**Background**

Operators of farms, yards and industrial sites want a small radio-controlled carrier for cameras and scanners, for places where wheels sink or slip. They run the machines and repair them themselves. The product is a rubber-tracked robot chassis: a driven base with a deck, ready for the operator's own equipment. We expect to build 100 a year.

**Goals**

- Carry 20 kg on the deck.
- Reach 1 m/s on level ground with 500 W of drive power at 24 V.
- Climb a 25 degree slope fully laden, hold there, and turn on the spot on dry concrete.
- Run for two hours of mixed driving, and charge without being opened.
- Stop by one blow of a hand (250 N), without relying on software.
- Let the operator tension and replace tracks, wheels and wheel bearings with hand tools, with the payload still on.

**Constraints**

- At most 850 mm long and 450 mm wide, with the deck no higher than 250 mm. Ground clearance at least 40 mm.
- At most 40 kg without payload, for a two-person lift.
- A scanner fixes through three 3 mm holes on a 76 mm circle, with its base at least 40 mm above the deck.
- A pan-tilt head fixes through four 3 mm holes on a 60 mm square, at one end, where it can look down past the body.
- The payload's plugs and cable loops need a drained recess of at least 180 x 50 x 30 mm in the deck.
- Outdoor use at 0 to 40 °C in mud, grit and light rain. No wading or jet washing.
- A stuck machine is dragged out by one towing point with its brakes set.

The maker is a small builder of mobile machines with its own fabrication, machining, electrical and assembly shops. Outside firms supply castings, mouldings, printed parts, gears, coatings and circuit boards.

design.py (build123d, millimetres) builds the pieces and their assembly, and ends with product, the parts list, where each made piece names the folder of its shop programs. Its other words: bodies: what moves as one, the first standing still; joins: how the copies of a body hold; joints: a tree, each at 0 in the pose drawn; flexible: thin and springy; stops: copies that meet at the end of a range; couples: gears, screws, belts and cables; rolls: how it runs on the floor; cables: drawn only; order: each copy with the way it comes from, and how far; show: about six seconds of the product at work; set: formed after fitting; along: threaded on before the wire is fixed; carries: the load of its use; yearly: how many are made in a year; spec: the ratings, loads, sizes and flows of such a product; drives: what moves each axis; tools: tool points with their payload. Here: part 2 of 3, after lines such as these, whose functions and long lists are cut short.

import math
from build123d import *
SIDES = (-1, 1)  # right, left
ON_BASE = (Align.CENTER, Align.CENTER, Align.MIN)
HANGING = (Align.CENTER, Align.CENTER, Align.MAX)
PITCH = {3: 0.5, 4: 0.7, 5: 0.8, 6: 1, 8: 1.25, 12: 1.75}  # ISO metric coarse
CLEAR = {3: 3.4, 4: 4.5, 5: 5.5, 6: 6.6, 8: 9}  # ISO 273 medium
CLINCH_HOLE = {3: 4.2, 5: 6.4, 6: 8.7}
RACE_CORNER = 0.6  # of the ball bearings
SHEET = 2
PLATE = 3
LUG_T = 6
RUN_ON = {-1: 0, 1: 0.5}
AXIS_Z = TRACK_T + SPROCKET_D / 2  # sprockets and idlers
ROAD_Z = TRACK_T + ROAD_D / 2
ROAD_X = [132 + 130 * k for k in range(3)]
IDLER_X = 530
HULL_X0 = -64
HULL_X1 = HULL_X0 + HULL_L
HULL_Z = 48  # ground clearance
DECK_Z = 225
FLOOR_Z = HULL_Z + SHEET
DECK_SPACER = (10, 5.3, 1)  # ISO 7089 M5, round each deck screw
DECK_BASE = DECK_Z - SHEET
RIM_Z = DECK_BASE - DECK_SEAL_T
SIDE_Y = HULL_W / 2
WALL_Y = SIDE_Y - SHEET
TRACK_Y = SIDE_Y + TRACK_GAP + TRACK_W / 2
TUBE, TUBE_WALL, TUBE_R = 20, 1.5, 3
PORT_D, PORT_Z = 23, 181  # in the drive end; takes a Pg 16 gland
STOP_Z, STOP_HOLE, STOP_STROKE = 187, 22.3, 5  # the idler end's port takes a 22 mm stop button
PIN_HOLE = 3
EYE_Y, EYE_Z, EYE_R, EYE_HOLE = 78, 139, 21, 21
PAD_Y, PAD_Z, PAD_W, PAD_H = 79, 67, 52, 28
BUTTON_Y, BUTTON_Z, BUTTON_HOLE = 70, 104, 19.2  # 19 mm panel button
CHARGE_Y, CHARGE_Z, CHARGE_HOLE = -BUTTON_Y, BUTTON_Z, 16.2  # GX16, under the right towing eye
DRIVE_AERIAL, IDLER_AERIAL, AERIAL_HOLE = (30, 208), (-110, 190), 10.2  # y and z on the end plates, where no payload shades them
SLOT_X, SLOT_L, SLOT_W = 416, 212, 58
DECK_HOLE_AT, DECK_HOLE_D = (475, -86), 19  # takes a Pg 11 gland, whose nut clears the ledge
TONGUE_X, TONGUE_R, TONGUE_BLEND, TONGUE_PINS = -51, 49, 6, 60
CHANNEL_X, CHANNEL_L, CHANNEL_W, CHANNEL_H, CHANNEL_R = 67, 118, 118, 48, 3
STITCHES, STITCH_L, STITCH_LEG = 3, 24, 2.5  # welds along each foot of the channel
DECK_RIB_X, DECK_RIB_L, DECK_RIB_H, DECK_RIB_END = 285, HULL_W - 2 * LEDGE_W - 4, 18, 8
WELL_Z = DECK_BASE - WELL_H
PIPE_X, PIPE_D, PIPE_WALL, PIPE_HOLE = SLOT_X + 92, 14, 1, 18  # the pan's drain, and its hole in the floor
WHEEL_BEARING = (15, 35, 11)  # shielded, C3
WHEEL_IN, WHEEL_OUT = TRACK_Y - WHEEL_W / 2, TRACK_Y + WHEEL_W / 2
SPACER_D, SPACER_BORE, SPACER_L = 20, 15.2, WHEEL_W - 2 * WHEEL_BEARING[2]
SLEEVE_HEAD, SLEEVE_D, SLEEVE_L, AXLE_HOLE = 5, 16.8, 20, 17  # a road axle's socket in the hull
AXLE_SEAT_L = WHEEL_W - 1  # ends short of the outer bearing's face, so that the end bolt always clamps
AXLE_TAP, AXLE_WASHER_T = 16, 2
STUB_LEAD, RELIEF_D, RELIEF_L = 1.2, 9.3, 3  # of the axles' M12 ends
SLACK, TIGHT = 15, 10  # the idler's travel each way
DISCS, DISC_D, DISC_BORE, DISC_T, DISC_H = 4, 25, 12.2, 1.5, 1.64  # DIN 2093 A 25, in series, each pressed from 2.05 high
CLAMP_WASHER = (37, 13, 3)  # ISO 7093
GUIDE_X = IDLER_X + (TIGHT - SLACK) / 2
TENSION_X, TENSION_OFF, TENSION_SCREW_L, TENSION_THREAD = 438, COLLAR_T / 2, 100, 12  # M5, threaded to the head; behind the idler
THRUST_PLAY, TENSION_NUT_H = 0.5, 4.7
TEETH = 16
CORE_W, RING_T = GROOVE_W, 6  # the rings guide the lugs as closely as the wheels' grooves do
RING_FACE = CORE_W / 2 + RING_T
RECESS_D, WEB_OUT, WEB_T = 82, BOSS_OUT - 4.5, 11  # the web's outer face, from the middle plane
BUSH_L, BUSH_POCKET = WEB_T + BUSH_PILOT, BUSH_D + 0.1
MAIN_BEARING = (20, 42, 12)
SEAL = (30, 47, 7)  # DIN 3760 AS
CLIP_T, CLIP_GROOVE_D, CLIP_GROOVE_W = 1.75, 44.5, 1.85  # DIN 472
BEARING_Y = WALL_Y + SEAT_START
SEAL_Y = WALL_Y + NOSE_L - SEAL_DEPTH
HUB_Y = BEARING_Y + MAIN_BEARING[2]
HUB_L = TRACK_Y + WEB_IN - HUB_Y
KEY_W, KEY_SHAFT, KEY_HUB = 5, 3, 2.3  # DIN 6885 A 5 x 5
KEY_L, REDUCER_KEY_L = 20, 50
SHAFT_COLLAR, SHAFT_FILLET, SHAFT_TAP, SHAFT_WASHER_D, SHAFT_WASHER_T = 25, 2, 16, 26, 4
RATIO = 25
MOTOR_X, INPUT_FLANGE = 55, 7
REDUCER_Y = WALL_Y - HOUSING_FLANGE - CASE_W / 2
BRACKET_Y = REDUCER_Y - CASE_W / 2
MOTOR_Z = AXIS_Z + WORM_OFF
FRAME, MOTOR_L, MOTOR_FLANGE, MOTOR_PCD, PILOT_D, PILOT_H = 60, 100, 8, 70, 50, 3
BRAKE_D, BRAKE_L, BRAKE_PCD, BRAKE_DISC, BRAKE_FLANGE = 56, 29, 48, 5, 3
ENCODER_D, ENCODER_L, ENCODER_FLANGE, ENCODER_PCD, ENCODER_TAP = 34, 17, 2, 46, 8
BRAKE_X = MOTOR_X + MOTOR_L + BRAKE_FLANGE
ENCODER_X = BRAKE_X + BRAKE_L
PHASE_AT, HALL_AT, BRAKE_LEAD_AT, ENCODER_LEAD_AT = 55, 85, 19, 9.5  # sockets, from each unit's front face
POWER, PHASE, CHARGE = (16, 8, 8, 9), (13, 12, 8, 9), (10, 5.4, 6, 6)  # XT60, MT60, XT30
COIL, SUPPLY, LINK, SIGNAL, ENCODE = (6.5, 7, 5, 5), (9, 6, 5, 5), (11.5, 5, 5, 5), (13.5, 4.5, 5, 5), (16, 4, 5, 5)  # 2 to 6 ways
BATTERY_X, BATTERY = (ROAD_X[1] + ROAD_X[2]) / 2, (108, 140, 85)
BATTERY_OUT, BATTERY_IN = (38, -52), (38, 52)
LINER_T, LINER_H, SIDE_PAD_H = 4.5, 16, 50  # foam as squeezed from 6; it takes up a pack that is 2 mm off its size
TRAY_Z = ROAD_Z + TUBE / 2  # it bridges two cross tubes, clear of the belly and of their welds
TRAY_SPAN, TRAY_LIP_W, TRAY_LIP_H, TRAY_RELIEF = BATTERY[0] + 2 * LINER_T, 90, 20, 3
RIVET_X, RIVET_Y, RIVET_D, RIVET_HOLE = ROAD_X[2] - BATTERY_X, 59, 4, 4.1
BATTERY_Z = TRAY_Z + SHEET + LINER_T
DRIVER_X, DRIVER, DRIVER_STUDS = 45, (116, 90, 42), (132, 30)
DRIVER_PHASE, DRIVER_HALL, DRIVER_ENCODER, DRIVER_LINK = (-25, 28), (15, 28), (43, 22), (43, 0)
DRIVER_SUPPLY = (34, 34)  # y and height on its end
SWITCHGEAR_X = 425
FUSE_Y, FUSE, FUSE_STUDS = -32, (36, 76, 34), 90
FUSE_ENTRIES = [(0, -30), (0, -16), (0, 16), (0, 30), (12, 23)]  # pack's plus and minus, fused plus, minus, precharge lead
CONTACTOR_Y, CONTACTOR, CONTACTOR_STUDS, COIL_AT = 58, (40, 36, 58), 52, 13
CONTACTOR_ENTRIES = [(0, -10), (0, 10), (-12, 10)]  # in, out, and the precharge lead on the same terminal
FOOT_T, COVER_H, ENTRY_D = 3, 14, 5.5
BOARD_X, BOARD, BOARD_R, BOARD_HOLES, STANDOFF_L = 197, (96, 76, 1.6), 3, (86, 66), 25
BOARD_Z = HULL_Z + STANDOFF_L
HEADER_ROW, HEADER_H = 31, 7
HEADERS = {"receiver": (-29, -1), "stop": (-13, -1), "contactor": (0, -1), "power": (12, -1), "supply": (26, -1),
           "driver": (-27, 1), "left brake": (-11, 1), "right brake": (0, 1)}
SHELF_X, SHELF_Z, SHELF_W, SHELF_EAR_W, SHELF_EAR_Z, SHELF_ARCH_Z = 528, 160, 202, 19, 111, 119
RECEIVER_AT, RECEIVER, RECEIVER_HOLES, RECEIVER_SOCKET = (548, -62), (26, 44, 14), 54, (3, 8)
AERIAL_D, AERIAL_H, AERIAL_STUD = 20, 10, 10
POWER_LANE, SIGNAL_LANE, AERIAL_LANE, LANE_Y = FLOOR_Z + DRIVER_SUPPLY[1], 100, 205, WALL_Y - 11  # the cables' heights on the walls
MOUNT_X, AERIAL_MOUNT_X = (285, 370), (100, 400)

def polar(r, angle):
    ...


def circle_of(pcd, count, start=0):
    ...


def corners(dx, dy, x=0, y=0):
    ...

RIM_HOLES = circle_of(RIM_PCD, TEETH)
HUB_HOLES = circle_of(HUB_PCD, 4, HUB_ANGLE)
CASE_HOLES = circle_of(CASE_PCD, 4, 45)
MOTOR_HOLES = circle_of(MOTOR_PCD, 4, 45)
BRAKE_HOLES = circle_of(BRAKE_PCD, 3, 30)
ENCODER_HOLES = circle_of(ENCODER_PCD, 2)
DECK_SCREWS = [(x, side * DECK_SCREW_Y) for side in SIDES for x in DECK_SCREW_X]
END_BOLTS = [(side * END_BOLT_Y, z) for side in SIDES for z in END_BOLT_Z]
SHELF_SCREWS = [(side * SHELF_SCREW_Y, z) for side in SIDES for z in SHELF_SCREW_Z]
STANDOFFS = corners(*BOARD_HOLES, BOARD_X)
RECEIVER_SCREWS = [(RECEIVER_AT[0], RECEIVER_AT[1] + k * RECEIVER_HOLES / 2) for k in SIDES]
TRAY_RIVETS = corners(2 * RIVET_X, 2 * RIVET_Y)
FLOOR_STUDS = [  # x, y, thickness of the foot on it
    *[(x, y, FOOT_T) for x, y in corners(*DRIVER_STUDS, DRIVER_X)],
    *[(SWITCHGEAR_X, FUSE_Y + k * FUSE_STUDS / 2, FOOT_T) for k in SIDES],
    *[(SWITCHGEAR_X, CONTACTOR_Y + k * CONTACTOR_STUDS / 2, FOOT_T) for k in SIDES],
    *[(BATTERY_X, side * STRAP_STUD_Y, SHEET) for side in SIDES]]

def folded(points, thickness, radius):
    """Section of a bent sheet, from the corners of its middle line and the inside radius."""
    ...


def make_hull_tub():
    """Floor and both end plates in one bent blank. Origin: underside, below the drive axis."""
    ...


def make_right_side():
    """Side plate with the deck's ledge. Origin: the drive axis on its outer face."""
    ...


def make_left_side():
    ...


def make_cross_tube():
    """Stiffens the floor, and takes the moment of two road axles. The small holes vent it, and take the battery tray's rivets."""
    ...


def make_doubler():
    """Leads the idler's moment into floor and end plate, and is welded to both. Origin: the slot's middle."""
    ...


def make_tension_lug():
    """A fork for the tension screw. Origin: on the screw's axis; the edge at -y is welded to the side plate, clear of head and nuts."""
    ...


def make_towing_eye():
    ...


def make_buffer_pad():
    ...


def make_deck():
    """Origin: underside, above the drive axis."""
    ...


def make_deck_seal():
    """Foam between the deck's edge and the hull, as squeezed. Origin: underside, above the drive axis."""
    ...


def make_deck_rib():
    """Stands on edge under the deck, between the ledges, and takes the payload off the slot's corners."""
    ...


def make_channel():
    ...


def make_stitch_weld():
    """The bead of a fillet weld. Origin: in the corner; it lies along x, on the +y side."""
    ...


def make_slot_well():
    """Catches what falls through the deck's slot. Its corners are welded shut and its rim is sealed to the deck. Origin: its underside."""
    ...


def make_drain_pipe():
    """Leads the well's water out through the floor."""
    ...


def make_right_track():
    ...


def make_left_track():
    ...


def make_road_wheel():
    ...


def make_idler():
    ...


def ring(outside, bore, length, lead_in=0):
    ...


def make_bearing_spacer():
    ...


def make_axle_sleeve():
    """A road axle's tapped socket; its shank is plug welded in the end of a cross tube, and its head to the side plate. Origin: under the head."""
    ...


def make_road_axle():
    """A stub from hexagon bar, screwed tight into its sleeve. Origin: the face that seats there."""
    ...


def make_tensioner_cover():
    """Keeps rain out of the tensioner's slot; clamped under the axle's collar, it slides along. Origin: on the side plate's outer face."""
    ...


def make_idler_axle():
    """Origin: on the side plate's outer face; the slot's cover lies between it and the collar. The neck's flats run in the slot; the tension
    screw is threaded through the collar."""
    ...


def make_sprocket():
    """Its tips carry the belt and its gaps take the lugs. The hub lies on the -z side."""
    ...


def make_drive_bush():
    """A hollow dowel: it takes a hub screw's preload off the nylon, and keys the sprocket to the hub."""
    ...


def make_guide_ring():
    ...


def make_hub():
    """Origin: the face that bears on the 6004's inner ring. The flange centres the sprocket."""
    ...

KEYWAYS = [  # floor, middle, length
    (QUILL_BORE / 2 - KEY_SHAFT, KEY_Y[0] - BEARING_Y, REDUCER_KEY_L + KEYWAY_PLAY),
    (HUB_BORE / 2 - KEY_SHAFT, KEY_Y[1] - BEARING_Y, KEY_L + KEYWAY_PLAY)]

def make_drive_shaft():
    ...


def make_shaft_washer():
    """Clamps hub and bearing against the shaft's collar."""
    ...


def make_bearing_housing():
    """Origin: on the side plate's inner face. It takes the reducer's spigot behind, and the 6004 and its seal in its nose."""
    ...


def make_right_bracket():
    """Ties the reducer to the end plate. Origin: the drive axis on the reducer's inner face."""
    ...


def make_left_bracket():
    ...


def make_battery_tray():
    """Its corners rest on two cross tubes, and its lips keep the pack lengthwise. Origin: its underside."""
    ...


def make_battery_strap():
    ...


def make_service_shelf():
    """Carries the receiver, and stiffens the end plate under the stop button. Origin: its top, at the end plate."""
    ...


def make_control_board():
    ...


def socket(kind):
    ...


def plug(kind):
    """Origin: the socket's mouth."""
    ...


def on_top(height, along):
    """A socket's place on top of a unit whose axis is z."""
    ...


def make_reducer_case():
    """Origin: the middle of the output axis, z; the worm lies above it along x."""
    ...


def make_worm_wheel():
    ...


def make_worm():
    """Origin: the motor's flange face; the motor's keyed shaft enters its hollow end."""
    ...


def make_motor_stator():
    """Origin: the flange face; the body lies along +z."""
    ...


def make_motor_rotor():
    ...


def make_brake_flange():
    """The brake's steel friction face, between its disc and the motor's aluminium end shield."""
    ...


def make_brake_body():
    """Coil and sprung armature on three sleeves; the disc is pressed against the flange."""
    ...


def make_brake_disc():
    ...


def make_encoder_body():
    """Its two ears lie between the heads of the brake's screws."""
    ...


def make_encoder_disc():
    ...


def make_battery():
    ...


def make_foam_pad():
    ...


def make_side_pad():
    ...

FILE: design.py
def make_tray_liner():
    """Foam strip on the tray's floor and up both lips."""
    x = (TRAY_SPAN - LINER_T) / 2
    with BuildPart() as liner:
        with BuildSketch(Plane.XZ):
            add(folded([(-x, LINER_H), (-x, LINER_T / 2), (x, LINER_T / 2), (x, LINER_H)], LINER_T, 0.5))
        extrude(amount=TRAY_LIP_W / 2, both=True)
    return liner.part


def on_driver(x, y):
    """A socket's place on the driver's top: the right channel's, then the left's."""
    return [Pos(x, side * y, DRIVER[2]) for side in (SIDES if y else [0])]


DRIVER_INLET = Plane((DRIVER[0] / 2, *DRIVER_SUPPLY), (0, 0, -1), (1, 0, 0))


def make_motor_driver():
    with BuildPart() as driver:
        Box(*DRIVER, align=ON_BASE)
        with Locations(*[(0, side * DRIVER[1] / 2, 8 + 6 * k) for side in SIDES for k in range(4)]):
            Box(DRIVER[0], 8, 3, mode=Mode.SUBTRACT)  # cooling ribs
        Box(DRIVER_STUDS[0] + 14, DRIVER[1], FOOT_T, align=ON_BASE)
        with Locations(*corners(*DRIVER_STUDS)):
            Hole(CLEAR[5] / 2)
        for kind, spot in ((PHASE, DRIVER_PHASE), (SIGNAL, DRIVER_HALL), (ENCODE, DRIVER_ENCODER), (LINK, DRIVER_LINK)):
            add([place * socket(kind) for place in on_driver(*spot)])
        add(DRIVER_INLET * socket(POWER))
    return driver.part


def switchgear(size, studs, entries, kind, socket_x):
    """A moulded block on a foot. Its terminals lie under a cover, which has an entry for each lead and a small socket."""
    length, width, height = size
    with BuildPart() as block:
        with BuildSketch():
            RectangleRounded(length - 2, width - 2, 2)
        extrude(amount=height - COVER_H)
        with BuildSketch(Plane.XY.offset(height)):
            RectangleRounded(length, width, 3)
        extrude(amount=-COVER_H)
        with BuildSketch():
            SlotCenterToCenter(studs, 14, rotation=90)
        extrude(amount=FOOT_T)
        with Locations(*[(0, side * studs / 2) for side in SIDES]):
            Hole(CLEAR[5] / 2)
        with Locations(*[(x, y, height) for x, y in entries]):
            Hole(ENTRY_D / 2, COVER_H / 2)
        add(Pos(socket_x, 0, height) * socket(kind))
    return block.part


def make_fuse_block():
    return switchgear(FUSE, FUSE_STUDS, FUSE_ENTRIES, SUPPLY, 0)


def make_contactor():
    return switchgear(CONTACTOR, CONTACTOR_STUDS, CONTACTOR_ENTRIES, COIL, COIL_AT)


def make_receiver():
    with BuildPart() as receiver:
        Box(*RECEIVER, align=ON_BASE)
        with BuildSketch():
            SlotCenterToCenter(RECEIVER_HOLES, 10, rotation=90)
        extrude(amount=SHEET)
        with GridLocations(0, RECEIVER_HOLES, 1, 2):
            Hole(CLEAR[3] / 2)
        add(Pos(*RECEIVER_SOCKET, RECEIVER[2]) * socket(SIGNAL))
    return receiver.part


def make_aerial():
    """Origin: the panel's outer face; the lead leaves through the stud."""
    with BuildPart() as aerial:
        Cylinder(AERIAL_D / 2, AERIAL_H, align=ON_BASE)
        fillet(aerial.edges().group_by(Axis.Z)[-1], 0.6 * AERIAL_H)
        add(shank(10, AERIAL_STUD))
    return aerial.part


def make_stop_body():
    with BuildPart() as body:
        Cylinder(29.5 / 2, 11, align=ON_BASE)
        fillet(body.edges().group_by(Axis.Z)[-1], 1.2)
        Cylinder(22 / 2, 13, align=HANGING)
        with Locations((0, 0, 11)):
            Hole(9.1, 3)
        with Locations((0, 0, 8)):
            Hole(10.6, 2 + STOP_STROKE)
        with Locations((0, 0, -13)):
            Box(6, 16, 3, align=ON_BASE, mode=Mode.SUBTRACT)  # keys the contact block
    return body.part


def make_stop_head():
    with BuildPart() as head:
        with Locations((0, 0, 20)):
            Cylinder(30 / 2, 19, align=ON_BASE)
            fillet(head.edges().group_by(Axis.Z)[-1], 9.5)
            Cylinder(9, 12, align=HANGING)
        with Locations((0, 0, 8)):
            Cylinder(10.5, 2, align=HANGING)
    return head.part


def make_stop_nut():
    with BuildPart() as nut:
        add(ring(29, 22, 6))
        with PolarLocations(29 / 2, 12):
            Hole(1.4)
    return nut.part


def make_stop_contacts():
    with BuildPart() as contacts:
        with Locations((0, 0, -13)):
            Box(29.5, 29.5, 6, align=HANGING)
            Box(20, 38, 34, align=HANGING)
            Box(6, 16, 3, align=ON_BASE)
    return contacts.part


def make_power_button():
    with BuildPart() as button:
        Cylinder(22 / 2, 2, align=ON_BASE)
        chamfer(button.edges().group_by(Axis.Z)[-1], 1)
        add(Pos(0, 0, 1) * ring(15.5, 14.5, 1), mode=Mode.SUBTRACT)
        Cylinder(19 / 2, 16, align=HANGING)
        Cylinder(17 / 2, 30, align=HANGING)
        with GridLocations(4.75, 0, 3, 1):
            Box(0.5, 2.8, 37, align=HANGING)
    return button.part


def make_charge_socket():
    with BuildPart() as shell:
        Cylinder(16 / 2, 11.5, align=ON_BASE)
        Cylinder(19 / 2, 2.5, align=HANGING)
        Cylinder(16 / 2, 7.5, align=HANGING)
        with Locations((0, 0, 11.5)):
            Hole(13.2 / 2, 10.5)
        with Locations(*[(x, y, -12) for x, y in circle_of(7.6, 3)]):
            Cylinder(1, 21.5, align=ON_BASE)
    return shell.part


def make_charge_cap():
    """Stretched over the socket's thread. Its tether is left off"""
    with BuildPart() as cap:
        Cylinder(20 / 2, 9.5, align=ON_BASE)
        fillet(cap.edges().group_by(Axis.Z)[-1], 1.5)
        Cylinder(15.8 / 2, 7.5, align=ON_BASE, mode=Mode.SUBTRACT)
    return cap.part


def hole_plug(hole):
    """Rubber, for an opening that isn't in use. Origin: the sheet's outer face."""
    with BuildPart() as stopper:
        Cylinder(hole / 2 + 2, 2, align=ON_BASE)
        fillet(stopper.edges().sort_by(Axis.Z)[-1], 1)
        add(shank(hole + 0.2, 4))
    return stopper.part


def make_tie_mount():
    """Adhesive mount with its tie; the cables run along x."""
    with BuildPart() as mount:
        Box(20, 20, 3, align=ON_BASE)
        with BuildSketch(Plane.YZ):
            with Locations((0, WALL_Y - LANE_Y)):
                Circle(8.4)
                Circle(7.2, mode=Mode.SUBTRACT)
        extrude(amount=2, both=True)
    return mount.part


# ---------------------------------------------------------------- standard parts

def outer_ring(size, split):
    """A shielded ball bearing's outer ring, with its shields."""
    _, outside, width = size
    with BuildPart() as race:
        add(ring(outside, split + 0.2, width))
        chamfer(race.edges().filter_by(GeomType.CIRCLE).group_by(SortBy.RADIUS)[-1], RACE_CORNER)
        for z in (0, width - 0.6):
            add(Pos(0, 0, z) * ring(outside - 4, split, 0.6), mode=Mode.SUBTRACT)
        for z in (0.6, width - 1.1):
            add(Pos(0, 0, z) * ring(outside - 4, outside - 6, 0.5), mode=Mode.SUBTRACT)
    return race.part


def make_wheel_bearing_outer():
    return outer_ring(WHEEL_BEARING, 21.4)


def make_wheel_bearing_inner():
    return ring(21.4, WHEEL_BEARING[0], WHEEL_BEARING[2], RACE_CORNER)


def make_main_bearing_outer():
    return outer_ring(MAIN_BEARING, 27)


def make_main_bearing_inner():
    return ring(27, MAIN_BEARING[0], MAIN_BEARING[2], RACE_CORNER)


def make_circlip():
    with BuildPart() as clip:
        with BuildSketch():
            Circle(CLIP_GROOVE_D / 2)
            with Locations((0, -0.8)):
                Circle(CLIP_GROOVE_D / 2 - 3.3, mode=Mode.SUBTRACT)
            with Locations(*[(side * 6, -18.2) for side in SIDES]):
                Circle(2.8)
                Circle(1.25, mode=Mode.SUBTRACT)
            Rectangle(7.1, CLIP_GROOVE_D, align=(Align.CENTER, Align.MAX), mode=Mode.SUBTRACT)
        extrude(amount=CLIP_T)
    return clip.part


def make_shaft_seal():
    """Origin: its open side, which faces the bearing; the dust lip faces out."""
    r, rim, w = SEAL[0] / 2, SEAL[1] / 2, SEAL[2]
    case = [(rim - 0.6, w), (rim, w - 0.7), (rim, 0.7), (rim - 0.6, 0), (rim - 2.4, 0), (rim - 2.4, w - 2)]
    lips = [(r + 2.2, w - 2), (r + 2.2, 0.4), (r + 1.6, 0.4), (r, 2), (r + 1.4, w - 1.6), (r, w - 0.7), (r, w - 0.3), (r + 1.6, w)]
    with BuildPart() as seal:
        with BuildSketch(Plane.XZ):
            Polygon(*case, *lips, align=None)
        revolve(axis=Axis.Z)
    return seal.part


def make_disc_spring():
    """As fitted. Its outer edge stands on z = 0."""
    with BuildPart() as disc:
        with BuildSketch(Plane.XZ):
            Polygon((DISC_D / 2, 0), (DISC_D / 2, DISC_T), (DISC_BORE / 2, DISC_H), (DISC_BORE / 2, DISC_H - DISC_T), align=None)
        revolve(axis=Axis.Z)
    return disc.part


def make_tray_rivet():
    """As set. Origin: under the head."""
    grip = SHEET + TUBE_WALL
    with BuildPart() as rivet:
        Cylinder(8.4 / 2, 1.7, align=ON_BASE)
        fillet(rivet.edges().sort_by(Axis.Z)[-1], 1.1)
        Cylinder(RIVET_D / 2, grip, align=HANGING)
        with Locations((0, 0, -grip)):
            Cone(RIVET_D / 2, 5.8 / 2, RIVET_D, align=HANGING)
    return rivet.part


def parallel_key(length):
    with BuildPart() as key:
        with BuildSketch():
            SlotOverall(length, KEY_W)
        extrude(amount=KEY_W)
    return key.part


def hexagon(flats, height):
    with BuildPart() as blank:
        with BuildSketch():
            RegularPolygon(flats / 2, 6, major_radius=False)
        extrude(amount=height)
        Cone(flats / 2 + 1.7 * height, flats / 2 - 0.3, height, align=ON_BASE, mode=Mode.INTERSECT)
    return blank.part


def shank(d, length):
    with BuildPart() as rod:
        Cylinder(d / 2, length, align=HANGING)
        chamfer(rod.edges().sort_by(Axis.Z)[0], min(0.6, 0.12 * d))
    return rod.part


def hex_bolt(d, length):
    """ISO 4017"""
    with BuildPart() as bolt:
        add([hexagon(*{6: (10, 4), 8: (13, 5.3)}[d]), shank(d, length)])
    return bolt.part


def socket_screw(d, length, button=False):
    """ISO 4762, or ISO 7380 with a button head"""
    head, key = {3: (5.5, 2.5), 5: (8.5, 4), 6: (10, 5), 8: (13, 6)}[d]
    head, height, key = (1.75 * d, 0.55 * d, key - 1) if button else (head, d, key)
    with BuildPart() as screw:
        Cylinder(head / 2, height, align=ON_BASE)
        fillet(screw.edges().sort_by(Axis.Z)[-1], height * (0.8 if button else 0.1))
        add(shank(d, length))
        with BuildSketch(Plane.XY.offset(height)):
            RegularPolygon(key / 2, 6, major_radius=False)
        extrude(amount=-0.55 * height, mode=Mode.SUBTRACT)
    return screw.part


def pan_screw(d, length):
    """ISO 7045"""
    head, height = {3: (5.6, 2.4), 5: (9.5, 3.7)}[d]
    with BuildPart() as screw:
        Cylinder(head / 2, height, align=ON_BASE)
        fillet(screw.edges().sort_by(Axis.Z)[-1], 0.6 * height)
        add(shank(d, length))
        with BuildSketch(Plane.XY.offset(height)):
            Rectangle(0.9 * d, 0.2 * d)
            Rectangle(0.2 * d, 0.9 * d)
        extrude(amount=-0.55 * height, mode=Mode.SUBTRACT)
    return screw.part


def hex_nut(d, flats, height, insert=0):
    """With insert: the collar of a nylon-insert nut."""
    with BuildPart() as nut:
        add(hexagon(flats, height))
        if insert:
            Cylinder(0.46 * flats, height + insert, align=ON_BASE)
        Hole(d / 2)
    return nut.part


def clinch_nut(d):
    outside, height = {3: (6.3, 1.5), 5: (8.7, 2), 6: (11, 4)}[d]
    with BuildPart() as nut:
        Cylinder(outside / 2, height, align=ON_BASE)
        Cylinder(CLINCH_HOLE[d] / 2, 0.9, align=HANGING)
        Hole(d / 2)
    return nut.part


def spring_washer(outside):
    with BuildPart() as washer:
        add(ring(outside, 8.1, 2))
        with Locations(Location((outside / 2, 0, 1), (30, 0, 0))):
            Box(outside / 2, 0.4, 8, mode=Mode.SUBTRACT)
    return washer.part


def make_floor_stud():
    with BuildPart() as stud:
        Cylinder(5 / 2, 12, align=ON_BASE)
        chamfer(stud.edges().sort_by(Axis.Z)[-1], 0.6)
    return stud.part


# ---------------------------------------------------------------- assembly

def outward(side, x, y, z):
    """Own z points away from the hull, own x along the product's."""
    return Plane((x, side * y, z), (1, 0, 0), (0, side, 0)).location


def inward(side, x, y, z):
    return Plane((x, side * y, z), (1, 0, 0), (0, -side, 0)).location


def upright(x, y, z):
    """Own x along the product's, own y up."""
    return Plane((x, y, z), (1, 0, 0), (0, -1, 0)).location


def lengthwise(x, y, z, way=1):
    """Own z along the product's x, own y up."""
    return Plane((x, y, z), (0, way, 0), (way, 0, 0)).location


def under(x, y, z):
    return Location((x, y, z), (180, 0, 0))


def each_side(y, holes=((0, 0),), x=0, facing=outward):
    """Places round an axis at the sprockets' height: first the right side's, then the left's."""
    return [facing(side, x, y, AXIS_Z) * Pos(*hole) for side in SIDES for hole in holes]


def on_shafts(*heights, holes=((0, 0),), facing=outward):
    """The same for what turns with the sprockets."""
    axis = Pos(0, 0, AXIS_Z)
    return [axis * Rot(0, -RUN_ON[side] * 360 / TEETH, 0) * facing(side, 0, y, 0) * Pos(*hole) for side in SIDES for y in heights for hole in holes]


def on_motors(x, holes=((0, 0),)):
    return [lengthwise(x, side * REDUCER_Y, MOTOR_Z) * Pos(*hole) for side in SIDES for hole in holes]


AXLES = [(x, ROAD_Z) for x in ROAD_X] + [(IDLER_X, AXIS_Z)]


def on_axles(*heights):
    return [outward(side, x, y, z) for side in SIDES for x, z in AXLES for y in heights]


BEARING_FACES = (WHEEL_IN, WHEEL_OUT - WHEEL_BEARING[2])
TENSION_NUT_X = [TENSION_X + LUG_T + THRUST_PLAY + k * TENSION_NUT_H for k in range(2)]  # jammed together; they take the thrust
DOUBLER_Y = WALL_Y - LUG_T
DISC_Y = [DOUBLER_Y - CLAMP_WASHER[2] - k * DISC_H for k in range(DISCS + 1)]
STITCH_X = [CHANNEL_X + (CHANNEL_L - STITCH_L) * (k / (STITCHES - 1) - 0.5) for k in range(STITCHES)]
DRIVER_PLACE, TRAY_PLACE, BATTERY_PLACE = Pos(DRIVER_X, 0, FLOOR_Z), Pos(BATTERY_X, 0, TRAY_Z), Pos(BATTERY_X, 0, BATTERY_Z)
FUSE_PLACE, CONTACTOR_PLACE = Pos(SWITCHGEAR_X, FUSE_Y, FLOOR_Z), Pos(SWITCHGEAR_X, CONTACTOR_Y, FLOOR_Z)
RECEIVER_PLACE = Pos(*RECEIVER_AT, SHELF_Z)
STOP_PLACE = lengthwise(HULL_X1, 0, STOP_Z) * Rot(0, 0, 90)
CHARGE_PLACE = lengthwise(HULL_X1, CHARGE_Y, CHARGE_Z)
AERIAL_PLACES = [lengthwise(HULL_X0, *DRIVE_AERIAL, -1), lengthwise(HULL_X1, *IDLER_AERIAL)]
TIES = [(side, x, z) for side, z in zip(SIDES, (SIGNAL_LANE, POWER_LANE)) for x in MOUNT_X] + [(-1, x, AERIAL_LANE) for x in AERIAL_MOUNT_X]


def behind(place):
    """On the other face of the sheet, turned over."""
    return place * Pos(0, 0, -SHEET) * Rot(180, 0, 0)


def in_keyway(number):
    floor, middle, _ = KEYWAYS[number]
    return [at * Pos(floor, 0, middle) * Rot(0, 90, 0) for at in on_shafts(BEARING_Y)]


def motor_sockets(unit, x, height, along):
    return [(f"{unit}-{k}", at * on_top(height, along).location) for k, at in enumerate(on_motors(x), 1)]


def driver_sockets(spot):
    return [("Motor driver-1", DRIVER_PLACE * place) for place in on_driver(*spot)]


SOCKETS = {  # for each kind of plug: the unit, and where the socket stands on it
    POWER: [("Battery-1", BATTERY_PLACE * Pos(*BATTERY_OUT, BATTERY[2])), ("Motor driver-1", DRIVER_PLACE * DRIVER_INLET.location)],
    PHASE: motor_sockets("Motor stator", MOTOR_X, FRAME / 2, PHASE_AT) + driver_sockets(DRIVER_PHASE),
    CHARGE: [("Battery-1", BATTERY_PLACE * Pos(*BATTERY_IN, BATTERY[2]))],
    COIL: motor_sockets("Brake body", BRAKE_X, BRAKE_D / 2, BRAKE_LEAD_AT) + [("Contactor-1", CONTACTOR_PLACE * Pos(COIL_AT, 0, CONTACTOR[2]))],
    SUPPLY: [("Fuse block-1", FUSE_PLACE * Pos(0, 0, FUSE[2]))],
    LINK: driver_sockets(DRIVER_LINK),
    SIGNAL: motor_sockets("Motor stator", MOTOR_X, FRAME / 2, HALL_AT) + driver_sockets(DRIVER_HALL)
    + [("Receiver-1", RECEIVER_PLACE * Pos(*RECEIVER_SOCKET, RECEIVER[2]))],
    ENCODE: motor_sockets("Encoder body", ENCODER_X, ENCODER_D / 2, ENCODER_LEAD_AT) + driver_sockets(DRIVER_ENCODER)}


def mouths(kind):
    return [at * Pos(0, 0, kind[2]) for _, at in SOCKETS[kind]]


def copies(piece, places):
    return [place * piece for place in places]


if __name__ == "__main__":
    assembly = Compound(children=[
        Location((0, 0, HULL_Z)) * make_hull_tub(),  # Hull tub-1
        Location((0, -SIDE_Y, AXIS_Z)) * make_right_side(),  # Right side-1
        Location((0, SIDE_Y, AXIS_Z)) * make_left_side(),  # Left side-1
        *copies(make_cross_tube(), [Pos(x, 0, ROAD_Z) for x in ROAD_X]),  # Cross tube
        *copies(make_axle_sleeve(), [outward(side, x, SIDE_Y, ROAD_Z) for side in SIDES for x in ROAD_X]),  # Axle sleeve
        *copies(make_doubler(), [upright(GUIDE_X, side * (WALL_Y - LUG_T / 2), AXIS_Z) for side in SIDES]),  # Doubler
        *copies(make_tension_lug(), [lengthwise(TENSION_X, side * (SIDE_Y + TENSION_OFF), AXIS_Z) * Rot(0, 0, -90 * side) for side in SIDES]),  # Tension lug
        *copies(make_towing_eye(), [outward(side, HULL_X1 + EYE_R, EYE_Y - LUG_T / 2, EYE_Z) for side in SIDES]),  # Towing eye
        *copies(make_buffer_pad(), [lengthwise(HULL_X1, side * PAD_Y, PAD_Z) for side in SIDES]),  # Buffer pad
        *copies(make_floor_stud(), [Pos(x, y, HULL_Z) for x, y, _ in FLOOR_STUDS]),  # Floor stud
        *copies(ring(CLINCH_HOLE[3], 3, STANDOFF_L), [Pos(x, y, HULL_Z) for x, y in STANDOFFS]),  # Standoff
        *copies(clinch_nut(5), [under(x, y, RIM_Z - SHEET) for x, y in DECK_SCREWS]),  # Ledge nut
        Location((0, 0, DECK_BASE)) * make_deck(),  # Deck-1
        Location((0, 0, RIM_Z)) * make_deck_seal(),  # Deck seal-1
        *copies(ring(*DECK_SPACER), [Pos(x, y, RIM_Z) for x, y in DECK_SCREWS]),  # Deck spacer
        Pos(*DECK_HOLE_AT, DECK_Z) * hole_plug(DECK_HOLE_D),  # Deck hole plug-1
        *copies(hole_plug(PIN_HOLE), [Pos(TONGUE_X + TONGUE_PINS / 2, side * TONGUE_PINS / 2, DECK_Z) for side in SIDES]),  # Pin hole plug
        lengthwise(HULL_X0, 0, PORT_Z, -1) * hole_plug(PORT_D),  # End port plug-1
        lengthwise(DECK_RIB_X, 0, DECK_BASE) * make_deck_rib(),  # Deck rib-1
        Location((CHANNEL_X, 0, DECK_Z)) * make_channel(),  # Channel-1
        *copies(make_stitch_weld(), [Location((x, side * CHANNEL_W / 2, DECK_Z), (0, 0, 90 - 90 * side)) for side in SIDES for x in STITCH_X]),  # Stitch weld
        Location((SLOT_X, 0, WELL_Z)) * make_slot_well(),  # Slot well-1
        Location((PIPE_X, 0, HULL_Z)) * make_drain_pipe(),  # Drain pipe-1
        *copies(pan_screw(5, 8), [Pos(x, y, DECK_Z) for x, y in DECK_SCREWS]),  # Deck screw
        upright(0, -TRACK_Y, 0) * make_right_track(),  # Right track-1
        upright(0, TRACK_Y, 0) * make_left_track(),  # Left track-1

        *copies(make_reducer_case(), [upright(0, side * REDUCER_Y, AXIS_Z) for side in SIDES]),  # Reducer case
        *copies(make_worm_wheel(), on_shafts(REDUCER_Y)),  # Worm wheel
        *copies(make_worm(), on_motors(MOTOR_X)),  # Worm
        *copies(make_motor_stator(), on_motors(MOTOR_X)),  # Motor stator
        *copies(make_motor_rotor(), on_motors(MOTOR_X)),  # Motor rotor
        *copies(socket_screw(5, 16), on_motors(MOTOR_X + MOTOR_FLANGE, MOTOR_HOLES)),  # Motor screw
        *copies(make_brake_flange(), on_motors(BRAKE_X - BRAKE_FLANGE)),  # Brake flange
        *copies(make_brake_body(), on_motors(BRAKE_X)),  # Brake body
        *copies(make_brake_disc(), on_motors(BRAKE_X)),  # Brake disc
        *copies(make_encoder_body(), on_motors(ENCODER_X)),  # Encoder body
        *copies(make_encoder_disc(), on_motors(ENCODER_X)),  # Encoder disc
        *copies(socket_screw(3, 40), on_motors(ENCODER_X, BRAKE_HOLES)),  # Brake screw
        *copies(pan_screw(3, 8), on_motors(ENCODER_X + ENCODER_FLANGE, ENCODER_HOLES)),  # Encoder screw
        Location((0, -BRACKET_Y, AXIS_Z)) * make_right_bracket(),  # Right bracket-1
        Location((0, BRACKET_Y, AXIS_Z)) * make_left_bracket(),  # Left bracket-1
        *copies(socket_screw(6, 12), each_side(BRACKET_Y - PLATE, CASE_HOLES, facing=inward)),  # Bracket screw
        *copies(clinch_nut(6), [lengthwise(HULL_X0 + SHEET + PLATE, y, z) for y, z in END_BOLTS]),  # Bracket nut
        *copies(ring(12, 6.4, 1.6), [lengthwise(HULL_X0, y, z, -1) for y, z in END_BOLTS]),  # End washer
        *copies(hex_bolt(6, 12), [lengthwise(HULL_X0 - 1.6, y, z, -1) for y, z in END_BOLTS]),  # End bolt
        *copies(make_bearing_housing(), each_side(WALL_Y)),  # Bearing housing
        *copies(socket_screw(6, 20), each_side(SIDE_Y, CASE_HOLES)),  # Housing screw
        *copies(make_main_bearing_outer(), each_side(BEARING_Y)),  # Main bearing outer
        *copies(make_main_bearing_inner(), each_side(BEARING_Y)),  # Main bearing inner
        *copies(make_circlip(), each_side(HUB_Y)),  # Circlip
        *copies(make_shaft_seal(), each_side(SEAL_Y)),  # Shaft seal
        *copies(make_drive_shaft(), on_shafts(BEARING_Y)),  # Drive shaft
        *copies(parallel_key(REDUCER_KEY_L), in_keyway(0)),  # Reducer key
        *copies(parallel_key(KEY_L), in_keyway(1)),  # Key
        *copies(make_shaft_washer(), on_shafts(HUB_Y + HUB_L)),  # Shaft washer
        *copies(socket_screw(6, 16, True), on_shafts(HUB_Y + HUB_L + SHAFT_WASHER_T)),  # Shaft screw
        *copies(make_hub(), on_shafts(HUB_Y)),  # Hub
        *copies(make_sprocket(), on_shafts(TRACK_Y)),  # Sprocket
        *copies(make_drive_bush(), on_shafts(TRACK_Y + WEB_OUT - BUSH_L, holes=HUB_HOLES)),  # Drive bush
        *copies(make_guide_ring(), on_shafts(TRACK_Y - RING_FACE, TRACK_Y + CORE_W / 2)),  # Guide ring
        *copies(pan_screw(5, 45), on_shafts(TRACK_Y + RING_FACE, holes=RIM_HOLES)),  # Rim screw
        *copies(hex_nut(5, 8, 4.7, 1.5), on_shafts(TRACK_Y - RING_FACE, holes=RIM_HOLES, facing=inward)),  # Rim nut
        *copies(ring(16, 8.4, 1.6), on_shafts(TRACK_Y + WEB_OUT, holes=HUB_HOLES)),  # Hub washer
        *copies(spring_washer(12.7), on_shafts(TRACK_Y + WEB_OUT + 1.6, holes=HUB_HOLES)),  # Hub spring washer
        *copies(socket_screw(8, 30), on_shafts(TRACK_Y + WEB_OUT + 3.6, holes=HUB_HOLES)),  # Hub screw

        *copies(make_road_axle(), [outward(side, x, SIDE_Y + SLEEVE_HEAD, ROAD_Z) for side in SIDES for x in ROAD_X]),  # Road axle
        *copies(make_road_wheel(), [outward(side, x, TRACK_Y, ROAD_Z) for side in SIDES for x in ROAD_X]),  # Road wheel
        *copies(make_idler(), each_side(TRACK_Y, x=IDLER_X)),  # Idler
        *copies(make_wheel_bearing_outer(), on_axles(*BEARING_FACES)),  # Wheel bearing outer
        *copies(make_wheel_bearing_inner(), on_axles(*BEARING_FACES)),  # Wheel bearing inner
        *copies(make_bearing_spacer(), on_axles(TRACK_Y - SPACER_L / 2)),  # Bearing spacer
        *copies(ring(20, 8.4, AXLE_WASHER_T), on_axles(WHEEL_OUT)),  # Axle washer
        *copies(spring_washer(14.8), on_axles(WHEEL_OUT + AXLE_WASHER_T)),  # Axle spring washer
        *copies(hex_bolt(8, 16), on_axles(WHEEL_OUT + AXLE_WASHER_T + 2)),  # Axle bolt
        *copies(make_idler_axle(), each_side(SIDE_Y, x=IDLER_X)),  # Idler axle
        *copies(make_tensioner_cover(), each_side(SIDE_Y, x=IDLER_X)),  # Tensioner cover
        *copies(ring(*CLAMP_WASHER), [inward(side, IDLER_X, y, AXIS_Z) for side in SIDES for y in (DOUBLER_Y, DISC_Y[-1])]),  # Clamp washer
        *copies(make_disc_spring(), [(outward if k % 2 else inward)(side, IDLER_X, DISC_Y[k + k % 2], AXIS_Z) for side in SIDES for k in range(DISCS)]),  # Disc spring
        *copies(hex_nut(12, 18, 10.8, 3.6), each_side(DISC_Y[-1] - CLAMP_WASHER[2], x=IDLER_X, facing=inward)),  # Clamp nut
        *copies(socket_screw(5, TENSION_SCREW_L), [lengthwise(TENSION_X, side * (SIDE_Y + TENSION_OFF), AXIS_Z, -1) * Rot(0, 0, 90) for side in SIDES]),  # Tension screw
        *copies(hex_nut(5, 8, TENSION_NUT_H), [lengthwise(x, side * (SIDE_Y + TENSION_OFF), AXIS_Z) * Rot(0, 0, 90) for side in SIDES for x in TENSION_NUT_X]),  # Tension nut

        DRIVER_PLACE * make_motor_driver(),  # Motor driver-1
        FUSE_PLACE * make_fuse_block(),  # Fuse block-1
        CONTACTOR_PLACE * make_contactor(),  # Contactor-1
        TRAY_PLACE * make_battery_tray(),  # Battery tray-1
        *copies(make_tray_rivet(), [TRAY_PLACE * Pos(x, y, SHEET) for x, y in TRAY_RIVETS]),  # Tray rivet
        TRAY_PLACE * Pos(0, 0, SHEET) * make_tray_liner(),  # Tray liner-1
        BATTERY_PLACE * make_battery(),  # Battery-1
        BATTERY_PLACE * Pos(0, 0, BATTERY[2]) * make_foam_pad(),  # Foam pad-1
        *copies(make_side_pad(), [outward(side, BATTERY_X, BATTERY[1] / 2, BATTERY_Z + BATTERY[2] / 2) for side in SIDES]),  # Side pad
        Location((BATTERY_X, 0, FLOOR_Z)) * make_battery_strap(),  # Battery strap-1
        *copies(hex_nut(5, 8, 4.7, 1.5), [Pos(x, y, FLOOR_Z + foot) for x, y, foot in FLOOR_STUDS]),  # Floor nut
        Location((BOARD_X, 0, BOARD_Z)) * make_control_board(),  # Control board-1
        *copies(pan_screw(3, 6), [Pos(x, y, BOARD_Z + BOARD[2]) for x, y in STANDOFFS]),  # Board screw
        Location((HULL_X1 - SHEET, 0, SHELF_Z)) * make_service_shelf(),  # Service shelf-1
        *copies(clinch_nut(5), [lengthwise(HULL_X1 - SHEET - PLATE, y, z, -1) for y, z in SHELF_SCREWS]),  # Shelf nut
        *copies(pan_screw(5, 8), [lengthwise(HULL_X1, y, z) for y, z in SHELF_SCREWS]),  # Shelf screw
        RECEIVER_PLACE * make_receiver(),  # Receiver-1
        *copies(clinch_nut(3), [under(x, y, SHELF_Z - PLATE) for x, y in RECEIVER_SCREWS]),  # Receiver nut
        *copies(pan_screw(3, 8), [Pos(x, y, SHELF_Z + SHEET) for x, y in RECEIVER_SCREWS]),  # Receiver screw
        *copies(make_aerial(), AERIAL_PLACES),  # Aerial
        *copies(hex_nut(10, 13, 3), [behind(place) for place in AERIAL_PLACES]),  # Aerial nut
        STOP_PLACE * make_stop_body(),  # Stop body-1
        STOP_PLACE * make_stop_head(),  # Stop head-1
        behind(STOP_PLACE) * make_stop_nut(),  # Stop nut-1
        STOP_PLACE * make_stop_contacts(),  # Stop contacts-1
        CHARGE_PLACE * Pos(0, 0, -SHEET) * make_charge_socket(),  # Charge socket-1

        CHARGE_PLACE * hex_nut(16, 18, 2),  # Charge socket nut-1
        CHARGE_PLACE * Pos(0, 0, 2) * make_charge_cap(),  # Charge cap-1
        lengthwise(HULL_X1, BUTTON_Y, BUTTON_Z) * make_power_button(),  # Power button-1
        lengthwise(HULL_X1 - SHEET, BUTTON_Y, BUTTON_Z, -1) * hex_nut(19, 22, 3),  # Power button nut-1
        *copies(make_tie_mount(), [inward(side, x, WALL_Y, z) for side, x, z in TIES]),  # Tie mount
        *copies(plug(POWER), mouths(POWER)),  # Power plug
        *copies(plug(PHASE), mouths(PHASE)),  # Phase plug
        *copies(plug(CHARGE), mouths(CHARGE)),  # Charge plug
        *copies(plug(COIL), mouths(COIL)),  # Coil plug
        *copies(plug(SUPPLY), mouths(SUPPLY)),  # Supply plug
        *copies(plug(LINK), mouths(LINK)),  # Link plug
        *copies(plug(SIGNAL), mouths(SIGNAL)),  # Signal plug
        *copies(plug(ENCODE), mouths(ENCODE)),  # Encoder plug
    ])


# ---------------------------------------------------------------- product

NAMES = ("right", "left")
UP, DOWN, AHEAD, ASTERN = [0, 0, 1], [0, 0, -1], [1, 0, 0], [-1, 0, 0]


def named(piece, count, group=0):
    """The copies of one side, or of one wheel."""
    return [f"{piece}-{group * count + k + 1}" for k in range(count)]


def made(folder, material="mild steel S235", finish="gloss black paint"):
    return {"folder": folder, "material": material, "finish": finish}


def bought(name, material, finish, grams, threads=()):
    return {"bought": name, "material": material, "finish": finish, "grams": grams, **({"threads": list(threads)} if threads else {})}


def standard(name):
    return {"bought": name, "finish": "zinc steel"}


def thread(d, start, end, pitch=None, male=False):
    return {"male": male, "d": d, "pitch": pitch or PITCH[d], "from": list(start), "to": list(end)}


def axle_threads(shoulder, neck, stub):
    end = shoulder + AXLE_SEAT_L
    return [thread(12, (0, 0, -stub), (0, 0, -neck - RELIEF_L), male=True), thread(8, (0, 0, end), (0, 0, end - AXLE_TAP + 1.6 * PITCH[8]))]


def put(what, way=None, travel=40):
    step = {"put": [what] if isinstance(what, str) else what}
    return step if way is None else {**step, "path": way} if isinstance(way[0], list) else {**step, "from": way, "travel": travel}


def group(name, *steps):
    return {"group": name, "steps": list(steps)}


def wheel_name(k, axle):
    return f"{NAMES[k]} idler" if axle == len(ROAD_X) else f"{NAMES[k]} road wheel {axle + 1}"


def wheel_copy(k, axle):
    return f"Idler-{k + 1}" if axle == len(ROAD_X) else f"Road wheel-{k * len(ROAD_X) + axle + 1}"


def axle_stack(k, axle):
    """What stands still in and on a wheel."""
    n = k * len(AXLES) + axle
    return named("Wheel bearing inner", 2, n) + [f"{piece}-{n + 1}" for piece in ("Bearing spacer", "Axle washer", "Axle spring washer", "Axle bolt")]


PLUGS = {"Power plug": POWER, "Phase plug": PHASE, "Charge plug": CHARGE, "Coil plug": COIL, "Supply plug": SUPPLY, "Link plug": LINK,
         "Signal plug": SIGNAL, "Encoder plug": ENCODE}
PLUGGED = {f"{piece}-{n}": unit for piece, kind in PLUGS.items() for n, (unit, _) in enumerate(SOCKETS[kind], 1)}
STITCH_WELDS = named("Stitch weld", 2 * STITCHES)

bodies = {"hull": ["Hull tub-1"], "stop button": ["Stop head-1"]}
joints = [{"name": "stop button", "type": "slide", "on": "hull", "moves": "stop button", "at": [HULL_X1, 0, STOP_Z], "axis": ASTERN, "range": [0, STOP_STROKE],
           "holds_by": ["Stop head-1", "Stop body-1"]}]
couples, stops, drives = [], [], []
joins = [
    *[[copy, "Hull tub-1", "weld"]  # MIG, in stitches; sealant fills the seams between them before the paint
      for copy in ["Right side-1", "Left side-1", *named("Cross tube", 3), *named("Doubler", 2), *named("Towing eye", 2), *named("Buffer pad", 2)]],
    *[[copy, "Deck-1", "weld"] for copy in ("Channel-1", "Deck rib-1", "Slot well-1")],
    *[[copy, "Channel-1", "weld"] for copy in STITCH_WELDS],
    ["Drain pipe-1", "Slot well-1", "weld"],
    *[[copy, "Hull tub-1", "press"] for copy in named("Floor stud", len(FLOOR_STUDS)) + named("Standoff", 4)],
    *[[copy, "Service shelf-1", "press"] for copy in named("Shelf nut", 4) + named("Receiver nut", 2)],
    *[[copy, "Battery strap-1", "glue"] for copy in ("Foam pad-1", *named("Side pad", 2))],
    ["Tray liner-1", "Battery tray-1", "glue"],
    ["Deck seal-1", "Deck-1", "glue"],
    *[[f"Tie mount-{n}", f"{NAMES[side > 0].title()} side-1", "glue"] for n, (side, _, _) in enumerate(TIES, 1)],
    ["Charge cap-1", "Charge socket-1", "press"],
    *[[copy, "Deck-1", "press"] for copy in ("Deck hole plug-1", *named("Pin hole plug", 2))],
    ["End port plug-1", "Hull tub-1", "press"],
    # The plugs pull out by hand: sprung contacts hold the large ones and a latch the small ones
    *[[copy, unit, "press"] for copy, unit in PLUGGED.items()]]
hull_steps, drive_steps, wheel_steps = [], [], []

for k, side in enumerate(SIDES):
    name, n, out, back = NAMES[k], k + 1, [0, side, 0], [0, -side, 0]
    plate, bracket, track = (f"{name.title()} {piece}-1" for piece in ("side", "bracket", "track"))
    keys, rings, bushes = [f"Reducer key-{n}", f"Key-{n}"], named("Guide ring", 2, k), named("Drive bush", 4, k)
    washers, discs = named("Clamp washer", 2, k), named("Disc spring", DISCS, k)
    ahead, up = polar(1, RUN_ON[side] * 360 / TEETH)
    keyway = [ahead, 0, up]
    hub_set = [named(piece, 4, k) for piece in ("Hub washer", "Hub spring washer", "Hub screw")]
    bodies[f"{name} drive"] = [
        *[f"{piece}-{n}" for piece in ("Sprocket", "Hub", "Drive shaft", "Worm wheel", "Main bearing inner", "Shaft washer", "Shaft screw")], *keys, *rings, *bushes,
        *named("Rim screw", TEETH, k), *named("Rim nut", TEETH, k), *sum(hub_set, [])]
    bodies[f"{name} rotor"] = [f"{piece}-{n}" for piece in ("Motor rotor", "Worm", "Brake disc", "Encoder disc")]
    bodies[f"{name} slide"] = [f"Idler axle-{n}", f"Tensioner cover-{n}", *washers, *discs, *axle_stack(k, len(ROAD_X))]
    bodies[f"{name} clamp nut"] = [f"Clamp nut-{n}"]
    bodies[f"{name} tension screw"] = [f"Tension screw-{n}", *named("Tension nut", 2, k)]
    idler_at, turns = [IDLER_X, side * TRACK_Y, AXIS_Z], 360 / PITCH[5]
    joints += [
        {"name": f"{name} drive", "type": "hinge", "on": "hull", "moves": f"{name} drive", "at": [0, side * TRACK_Y, AXIS_Z], "axis": [0, 1, 0]},
        {"name": f"{name} rotor", "type": "hinge", "on": "hull", "moves": f"{name} rotor", "at": [MOTOR_X, side * REDUCER_Y, MOTOR_Z], "axis": AHEAD},
        {"name": f"{name} slide", "type": "slide", "on": "hull", "moves": f"{name} slide", "at": idler_at, "axis": AHEAD, "range": [-SLACK, TIGHT],
         "holds_by": [washers[0], f"Doubler-{n}"]},
        {"name": f"{name} clamp nut", "type": "screw", "on": f"{name} slide", "moves": f"{name} clamp nut", "at": idler_at, "axis": back, "pitch": PITCH[12],
         "range": [0, 10 * 360], "comes_out": True},
        {"name": f"{name} tension screw", "type": "hinge", "on": "hull", "moves": f"{name} tension screw", "at": [TENSION_X, side * (SIDE_Y + TENSION_OFF), AXIS_Z],
         "axis": AHEAD, "range": [-TIGHT * turns, SLACK * turns]}]
    couples.append({"follows": f"{name} slide", "drive": f"{name} tension screw", "ratio": -1 / turns, "between": [f"Idler axle-{n}", f"Tension screw-{n}"]})
    stops += [{"joint": f"{name} slide", "at": at, "between": [f"Idler axle-{n}", plate]} for at in (-SLACK, TIGHT)]
    couples.append({"follows": f"{name} rotor", "drive": f"{name} drive", "ratio": RATIO, "between": [f"Worm-{n}", f"Worm wheel-{n}"], "unit": True})
    # 0.8 N m at 3000 rpm through 25:1 at 70 %; the driver's 25 A limit sets the peak
    drives.append({"joint": f"{name} drive", "by": [f"Motor stator-{n}", f"Motor rotor-{n}"], "rated": 14, "peak": 25, "speed": 720, "brake": True})
    joins += [
        *[[copy, plate, "weld"] for copy in (f"Doubler-{n}", f"Tension lug-{n}", *named("Cross tube", 3), *named("Axle sleeve", 3, k))],
        *[[sleeve, tube, "weld"] for sleeve, tube in zip(named("Axle sleeve", 3, k), named("Cross tube", 3))],
        *[[copy, plate, "press"] for copy in named("Ledge nut", 3, k)],
        *[[copy, f"Sprocket-{n}", "press"] for copy in bushes],
        [f"Shaft seal-{n}", f"Bearing housing-{n}", "press"],
        *[[copy, bracket, "press"] for copy in named("Bracket nut", 2, k)],
        *[[copy, f"Drive shaft-{n}", "press"] for copy in (f"Main bearing inner-{n}", *keys)],
        [f"Encoder disc-{n}", f"Motor rotor-{n}", "press"]]
    hull_steps += [
        group(f"{name} side", put(plate), put(f"Doubler-{n}", back), put(f"Tension lug-{n}", out), put(named("Ledge nut", 3, k), DOWN, 10)),
        put(f"@{name} side", out), put(named("Axle sleeve", 3, k), out)]
    drive_steps += [
        group(f"{name} bracket", put(bracket), put(named("Bracket nut", 2, k), AHEAD, 10)),
        group(f"{name} spindle", put(f"Bearing housing-{n}"), put([f"Main bearing outer-{n}", f"Main bearing inner-{n}"], out), put(f"Circlip-{n}", out), put(f"Shaft seal-{n}", out),
              put(f"Drive shaft-{n}", back, 60), put(keys[0], keyway), put(keys[1], [[5 * c for c in keyway], [0, side * 40, 0]])),
        group(f"{name} drive unit", put([f"Reducer case-{n}", f"Worm wheel-{n}", f"Worm-{n}"]), put(f"@{name} spindle", out, 80),
              put(f"@{name} bracket", back), put(named("Bracket screw", 4, k), back),
              put([f"Motor stator-{n}", f"Motor rotor-{n}"], AHEAD), put(named("Motor screw", 4, k), AHEAD, 120),
              put([f"Brake flange-{n}", f"Brake body-{n}", f"Brake disc-{n}"], AHEAD, 60), put(named("Brake screw", 3, k), AHEAD, 60),
              put([f"Encoder body-{n}", f"Encoder disc-{n}"], AHEAD), put(named("Encoder screw", 2, k), AHEAD)),
        put(f"@{name} drive unit", [[0, -side * 47, 0], [15, 0, 0], [0, -side * 24, 0], [0, 0, 200]]),
        put(named("Housing screw", 4, k), out), put(named("End washer", 2, k), ASTERN), put(named("End bolt", 2, k), ASTERN),
        put(f"Hub-{n}", out), put(f"Shaft washer-{n}", out), put(f"Shaft screw-{n}", out)]
    wheel_steps += [
        put(named("Road axle", 3, k), out),
        group(f"{name} tensioner", put(f"Tension screw-{n}"), *[put(nut, AHEAD, TENSION_SCREW_L) for nut in named("Tension nut", 2, k)], put(f"Idler axle-{n}", AHEAD, 60),
              put(f"Tensioner cover-{n}", back)),
        put(f"@{name} tensioner", out, 50), *[put(copy, back) for copy in (washers[0], *discs, washers[1], f"Clamp nut-{n}")],
        group(f"{name} sprocket", put(f"Sprocket-{n}"), put(bushes, back), put(rings[0], back), put(rings[1], out),
              put(named("Rim screw", TEETH, k), out), put(named("Rim nut", TEETH, k), back))]
    for axle, (x, z) in enumerate(AXLES):
        wheel, body = wheel_copy(k, axle), wheel_name(k, axle)
        outers = named("Wheel bearing outer", 2, k * len(AXLES) + axle)
        first, second, spacer, *fastening = axle_stack(k, axle)
        bodies[body] = [wheel, *outers]
        joins += [[copy, wheel, "press"] for copy in outers]
        joints.append({"name": body, "type": "hinge", "on": f"{name} slide" if x == IDLER_X else "hull", "moves": body, "at": [x, side * TRACK_Y, z], "axis": [0, 1, 0]})
        couples.append({"follows": body, "drive": f"{name} drive", "between": [wheel, f"Sprocket-{n}"], "belt": track})
        wheel_steps.append(group(body, put(wheel), put([outers[0], first], back), put(spacer, out), put([outers[1], second], out)))
    # The wheels are set into the slack track on a jig, which then slides all five onto hub and axles at once
    wheel_steps += [
        group(f"{name} running gear", put(track), put(f"@{name} sprocket", AHEAD, 200), put(f"@{name} idler", ASTERN, 200),
              *[put(f"@{wheel_name(k, axle)}", [[0, 0, 30], [0, side * 70, 0]]) for axle in range(len(ROAD_X))]),
        put(f"@{name} running gear", out, 80), *[put(row, out, 50) for row in hub_set],
        *[put([axle_stack(k, axle)[piece] for axle in range(len(AXLES))], out) for piece in (3, 4, 5)]]


def route(d, colour, *points):
    """A cable from corner to corner, each bend of a little over three diameters' radius."""
    points, radius = [Vector(p) for p in points], 3.1 * d
    ways = [(b - a).normalized() for a, b in zip(points, points[1:])]
    marks = [(points[0], ways[0])]
    for corner, before, after in zip(points[1:], ways, ways[1:]):
        cut = radius * math.tan(math.radians(before.get_angle(after)) / 2)
        marks += [(corner - before * cut, before), (corner + after * cut, after)]
    marks.append((points[-1], ways[-1]))
    return {"d": d, "finish": f"{colour} plastic", "through": [["hull", [round(v, 2) for v in at], [round(v, 3) for v in way]] for at, way in marks]}


def arch(d, colour, start, end, height):
    return route(d, colour, start, (start.X, start.Y, height), (end.X, end.Y, height), end)


def plug_end(kind, n=0, pole=0):
    return (mouths(kind)[n] * Pos(0, pole * kind[0] / 4, kind[3])).position


def header_end(name):
    x, row = HEADERS[name]
    return Vector(BOARD_X + x, row * HEADER_ROW, BOARD_Z + BOARD[2] + HEADER_H)


def lane(slot):
    """y and z of one of the five cables in the bundle on the right wall."""
    y, z = polar(3.6, 72 * slot)
    return y - LANE_Y, z + SIGNAL_LANE


def along_wall(name, slot, x, *onward):
    """From a header of the board through the tie mounts, as far as x."""
    start, (y, z) = header_end(name), lane(slot)
    return route(3.5, "grey", start, (start.X, start.Y, z), (start.X, y, z), (x, y, z), *onward)


def entries(place, size, spots):
    """The terminals under a cover."""
    return [(place * Pos(x, y, size[2] - COVER_H / 2)).position for x, y in spots]


pack_plus, pack_minus, fused_plus, bus_minus, fused_tap = entries(FUSE_PLACE, FUSE, FUSE_ENTRIES)
switch_in, switch_out, switch_tap = entries(CONTACTOR_PLACE, CONTACTOR, CONTACTOR_ENTRIES)
charge_end, fuse_aux, coil, radio = plug_end(CHARGE), plug_end(SUPPLY), plug_end(COIL, 2), plug_end(SIGNAL, 4)
plus, minus = plug_end(POWER, 1, -1), plug_end(POWER, 1, 1)
drive_aerial, idler_aerial = ((place * Pos(0, 0, -AERIAL_STUD)).position for place in AERIAL_PLACES)
coax = [(RECEIVER_PLACE * Pos(x, -16, RECEIVER[2])).position for x in (-6, 4)]

# Rails
#   Battery, 25.9 V, 60 A peak: 6 mm2 leads to the fuse block. It is full at 29.4 V; the controller parks at 22.4 V, and the pack's protection
#     opens at 21 V. It is charged at 4 A from the GX16 socket, whose pins the pack keeps dead.
#   Traction, 25.9 V, 50 A fuse: fuse block, contactor (80 A), driver (2 x 25 A peak, 2 x 13 A rated), back to the block's minus.
#   Precharge, 1.3 A peak, 3 A fuse: from the coil rail through Q5 and 22 ohms, header "supply" and the fuse block to the contactor's load terminal.
#     The controller reads that lead: it refuses to start if the bus is live beforehand (a welded contact), and closes the contactor within 3 V
#     of the pack, which leaves 50 A of inrush. With the contactor open, diode D5 leads what the motors return back to the pack.
#   Control, 25.9 V, 1.5 A, 3 A fuse: fuse block, board header "supply", power button (header "power").
#   Coils, 24 V: from the control rail through the stop button's first NC contact (header "stop"), chopped by three timer outputs to suit the
#     pack's voltage: 24 V mean for 0.3 s to pull in (1.2 A), then 14 V mean to hold (3.8 W a brake, 2 W in the contactor).
#   Logic, 5 V, 1 A: converter on the board; feeds controller, RS-485 and the receiver. The driver's own 5 V feeds Hall sensors and encoders.
# Loads and inputs
#   Motors: driver channels 1 and 2, phase cables 3 x 2.5 mm2; Hall and encoder cables to the same channel.
#   Brakes: transistors Q1 and Q2, headers "left brake" and "right brake". Contactor coil: Q3, header "contactor".
#   Stop button: its first contact drops the contactor and sets both brakes; its second opens the driver's enable input (header "driver").
#     Neither passes through software. After its release the controller waits for the sticks to be centred.
#   Receiver: header "receiver"; a coaxial lead to the aerial on each end plate. Speed commands: RS-485, header "driver".
cables = [
    arch(5, "black", plug_end(POWER, 0, -1), pack_plus, 196),  # in a braided sleeve ahead of the fuse
    arch(5, "black", plug_end(POWER, 0, 1), pack_minus, 196),
    arch(5, "red", fused_plus, switch_in, 134),
    route(5, "red", switch_out, (switch_out.X, switch_out.Y, 126), (switch_out.X, LANE_Y - 3, 126), (switch_out.X, LANE_Y - 3, POWER_LANE),
          (146, LANE_Y - 3, POWER_LANE), (146, plus.Y, POWER_LANE), plus),
    route(5, "black", bus_minus, (bus_minus.X, bus_minus.Y, 116), (462, bus_minus.Y, 116), (462, LANE_Y + 3, POWER_LANE),
          (138, LANE_Y + 3, POWER_LANE), (138, minus.Y, POWER_LANE), minus),
    arch(2.5, "red", fused_tap, switch_tap, 146),  # precharge lead, sleeved
    route(4.5, "black", (HULL_X1 - SHEET - 12, CHARGE_Y, CHARGE_Z), (544, CHARGE_Y, CHARGE_Z), (544, -34, CHARGE_Z + 14), (494, -34, 150), (494, charge_end.Y, 150),
          (400, charge_end.Y, 150), (400, charge_end.Y, 188), (charge_end.X, charge_end.Y, 188), charge_end),
    *[arch(7, "orange", plug_end(PHASE, k), plug_end(PHASE, k + 2), 206) for k in range(2)],
    *[arch(4.5, "grey", plug_end(SIGNAL, k), plug_end(SIGNAL, k + 2), 194) for k in range(2)],  # Hall sensors
    *[arch(4.5, "grey", plug_end(ENCODE, k), plug_end(ENCODE, k + 2), 206) for k in range(2)],
    *[arch(3.5, "black", plug_end(COIL, k), header_end(f"{NAMES[k]} brake"), 188) for k in range(2)],
    arch(3.5, "blue", plug_end(LINK), header_end("driver"), 122),
    along_wall("supply", 0, 399, (399, fuse_aux.Y, 110), (fuse_aux.X, fuse_aux.Y, 110), fuse_aux),
    along_wall("contactor", 1, coil.X + 14, (coil.X + 14, lane(1)[0], 156), (coil.X, coil.Y, 156), coil),
    along_wall("power", 4, 478, (478, 30, BUTTON_Z), (HULL_X1 - 34, 30, BUTTON_Z), (HULL_X1 - 34, BUTTON_Y - 5, BUTTON_Z)),
    along_wall("stop", 3, 466, (466, lane(3)[0], STOP_Z), (HULL_X1 - 41, -60, STOP_Z), (HULL_X1 - 41, -19, STOP_Z)),
    along_wall("receiver", 2, 440, (440, lane(2)[0], 198), (510, radio.Y, 198), (radio.X, radio.Y, 198), radio),
    route(2, "black", coax[0], (coax[0].X, coax[0].Y, AERIAL_LANE), (coax[0].X, -LANE_Y, AERIAL_LANE), (-30, -LANE_Y, AERIAL_LANE),
          (-30, drive_aerial.Y, drive_aerial.Z), drive_aerial),
    route(2, "black", coax[1], (coax[1].X, coax[1].Y, idler_aerial.Z), (coax[1].X, idler_aerial.Y, idler_aerial.Z), idler_aerial)]

TRACK = "endless rubber track belt 65 x 36 x 45 links, aramid cord"
REDUCER = "worm gearbox reducer size 30, 25:1, 14 mm hollow output, 60 mm motor flange"
MOTOR = "brushless motor 24 V 250 W 3000 rpm 0.8 N m, 60 mm frame, Hall sensors, rear shaft"
BRAKE = "spring-applied brake 1 N m, 24 V 11 W, bore 8, 56 x 32, with steel flange, socket and tapped back"
ENCODER = "incremental kit encoder 5 V, 1000 lines, bore 8"
STOP = "mushroom stop switch, latching, 22 mm panel hole, 2 NC contacts 24 V 5 A"
BUTTON = "stainless on-off switch, flush latching button, 19 mm panel hole, 36 V 5 A"
INLET = "charging inlet, GX16 pattern, 3 pins, 7 A"
AERIAL = "dome aerial 2.4 GHz for metal panels, 20 x 10, M10 x 1 stud, IP67, with coaxial lead"
BLACK_PLASTIC, ZINC, ANODISED = "#383838 plastic", "zinc steel", "#202020 anodised"

product = {
    "name": "Rubber-tracked robot chassis",
    "yearly": 100,
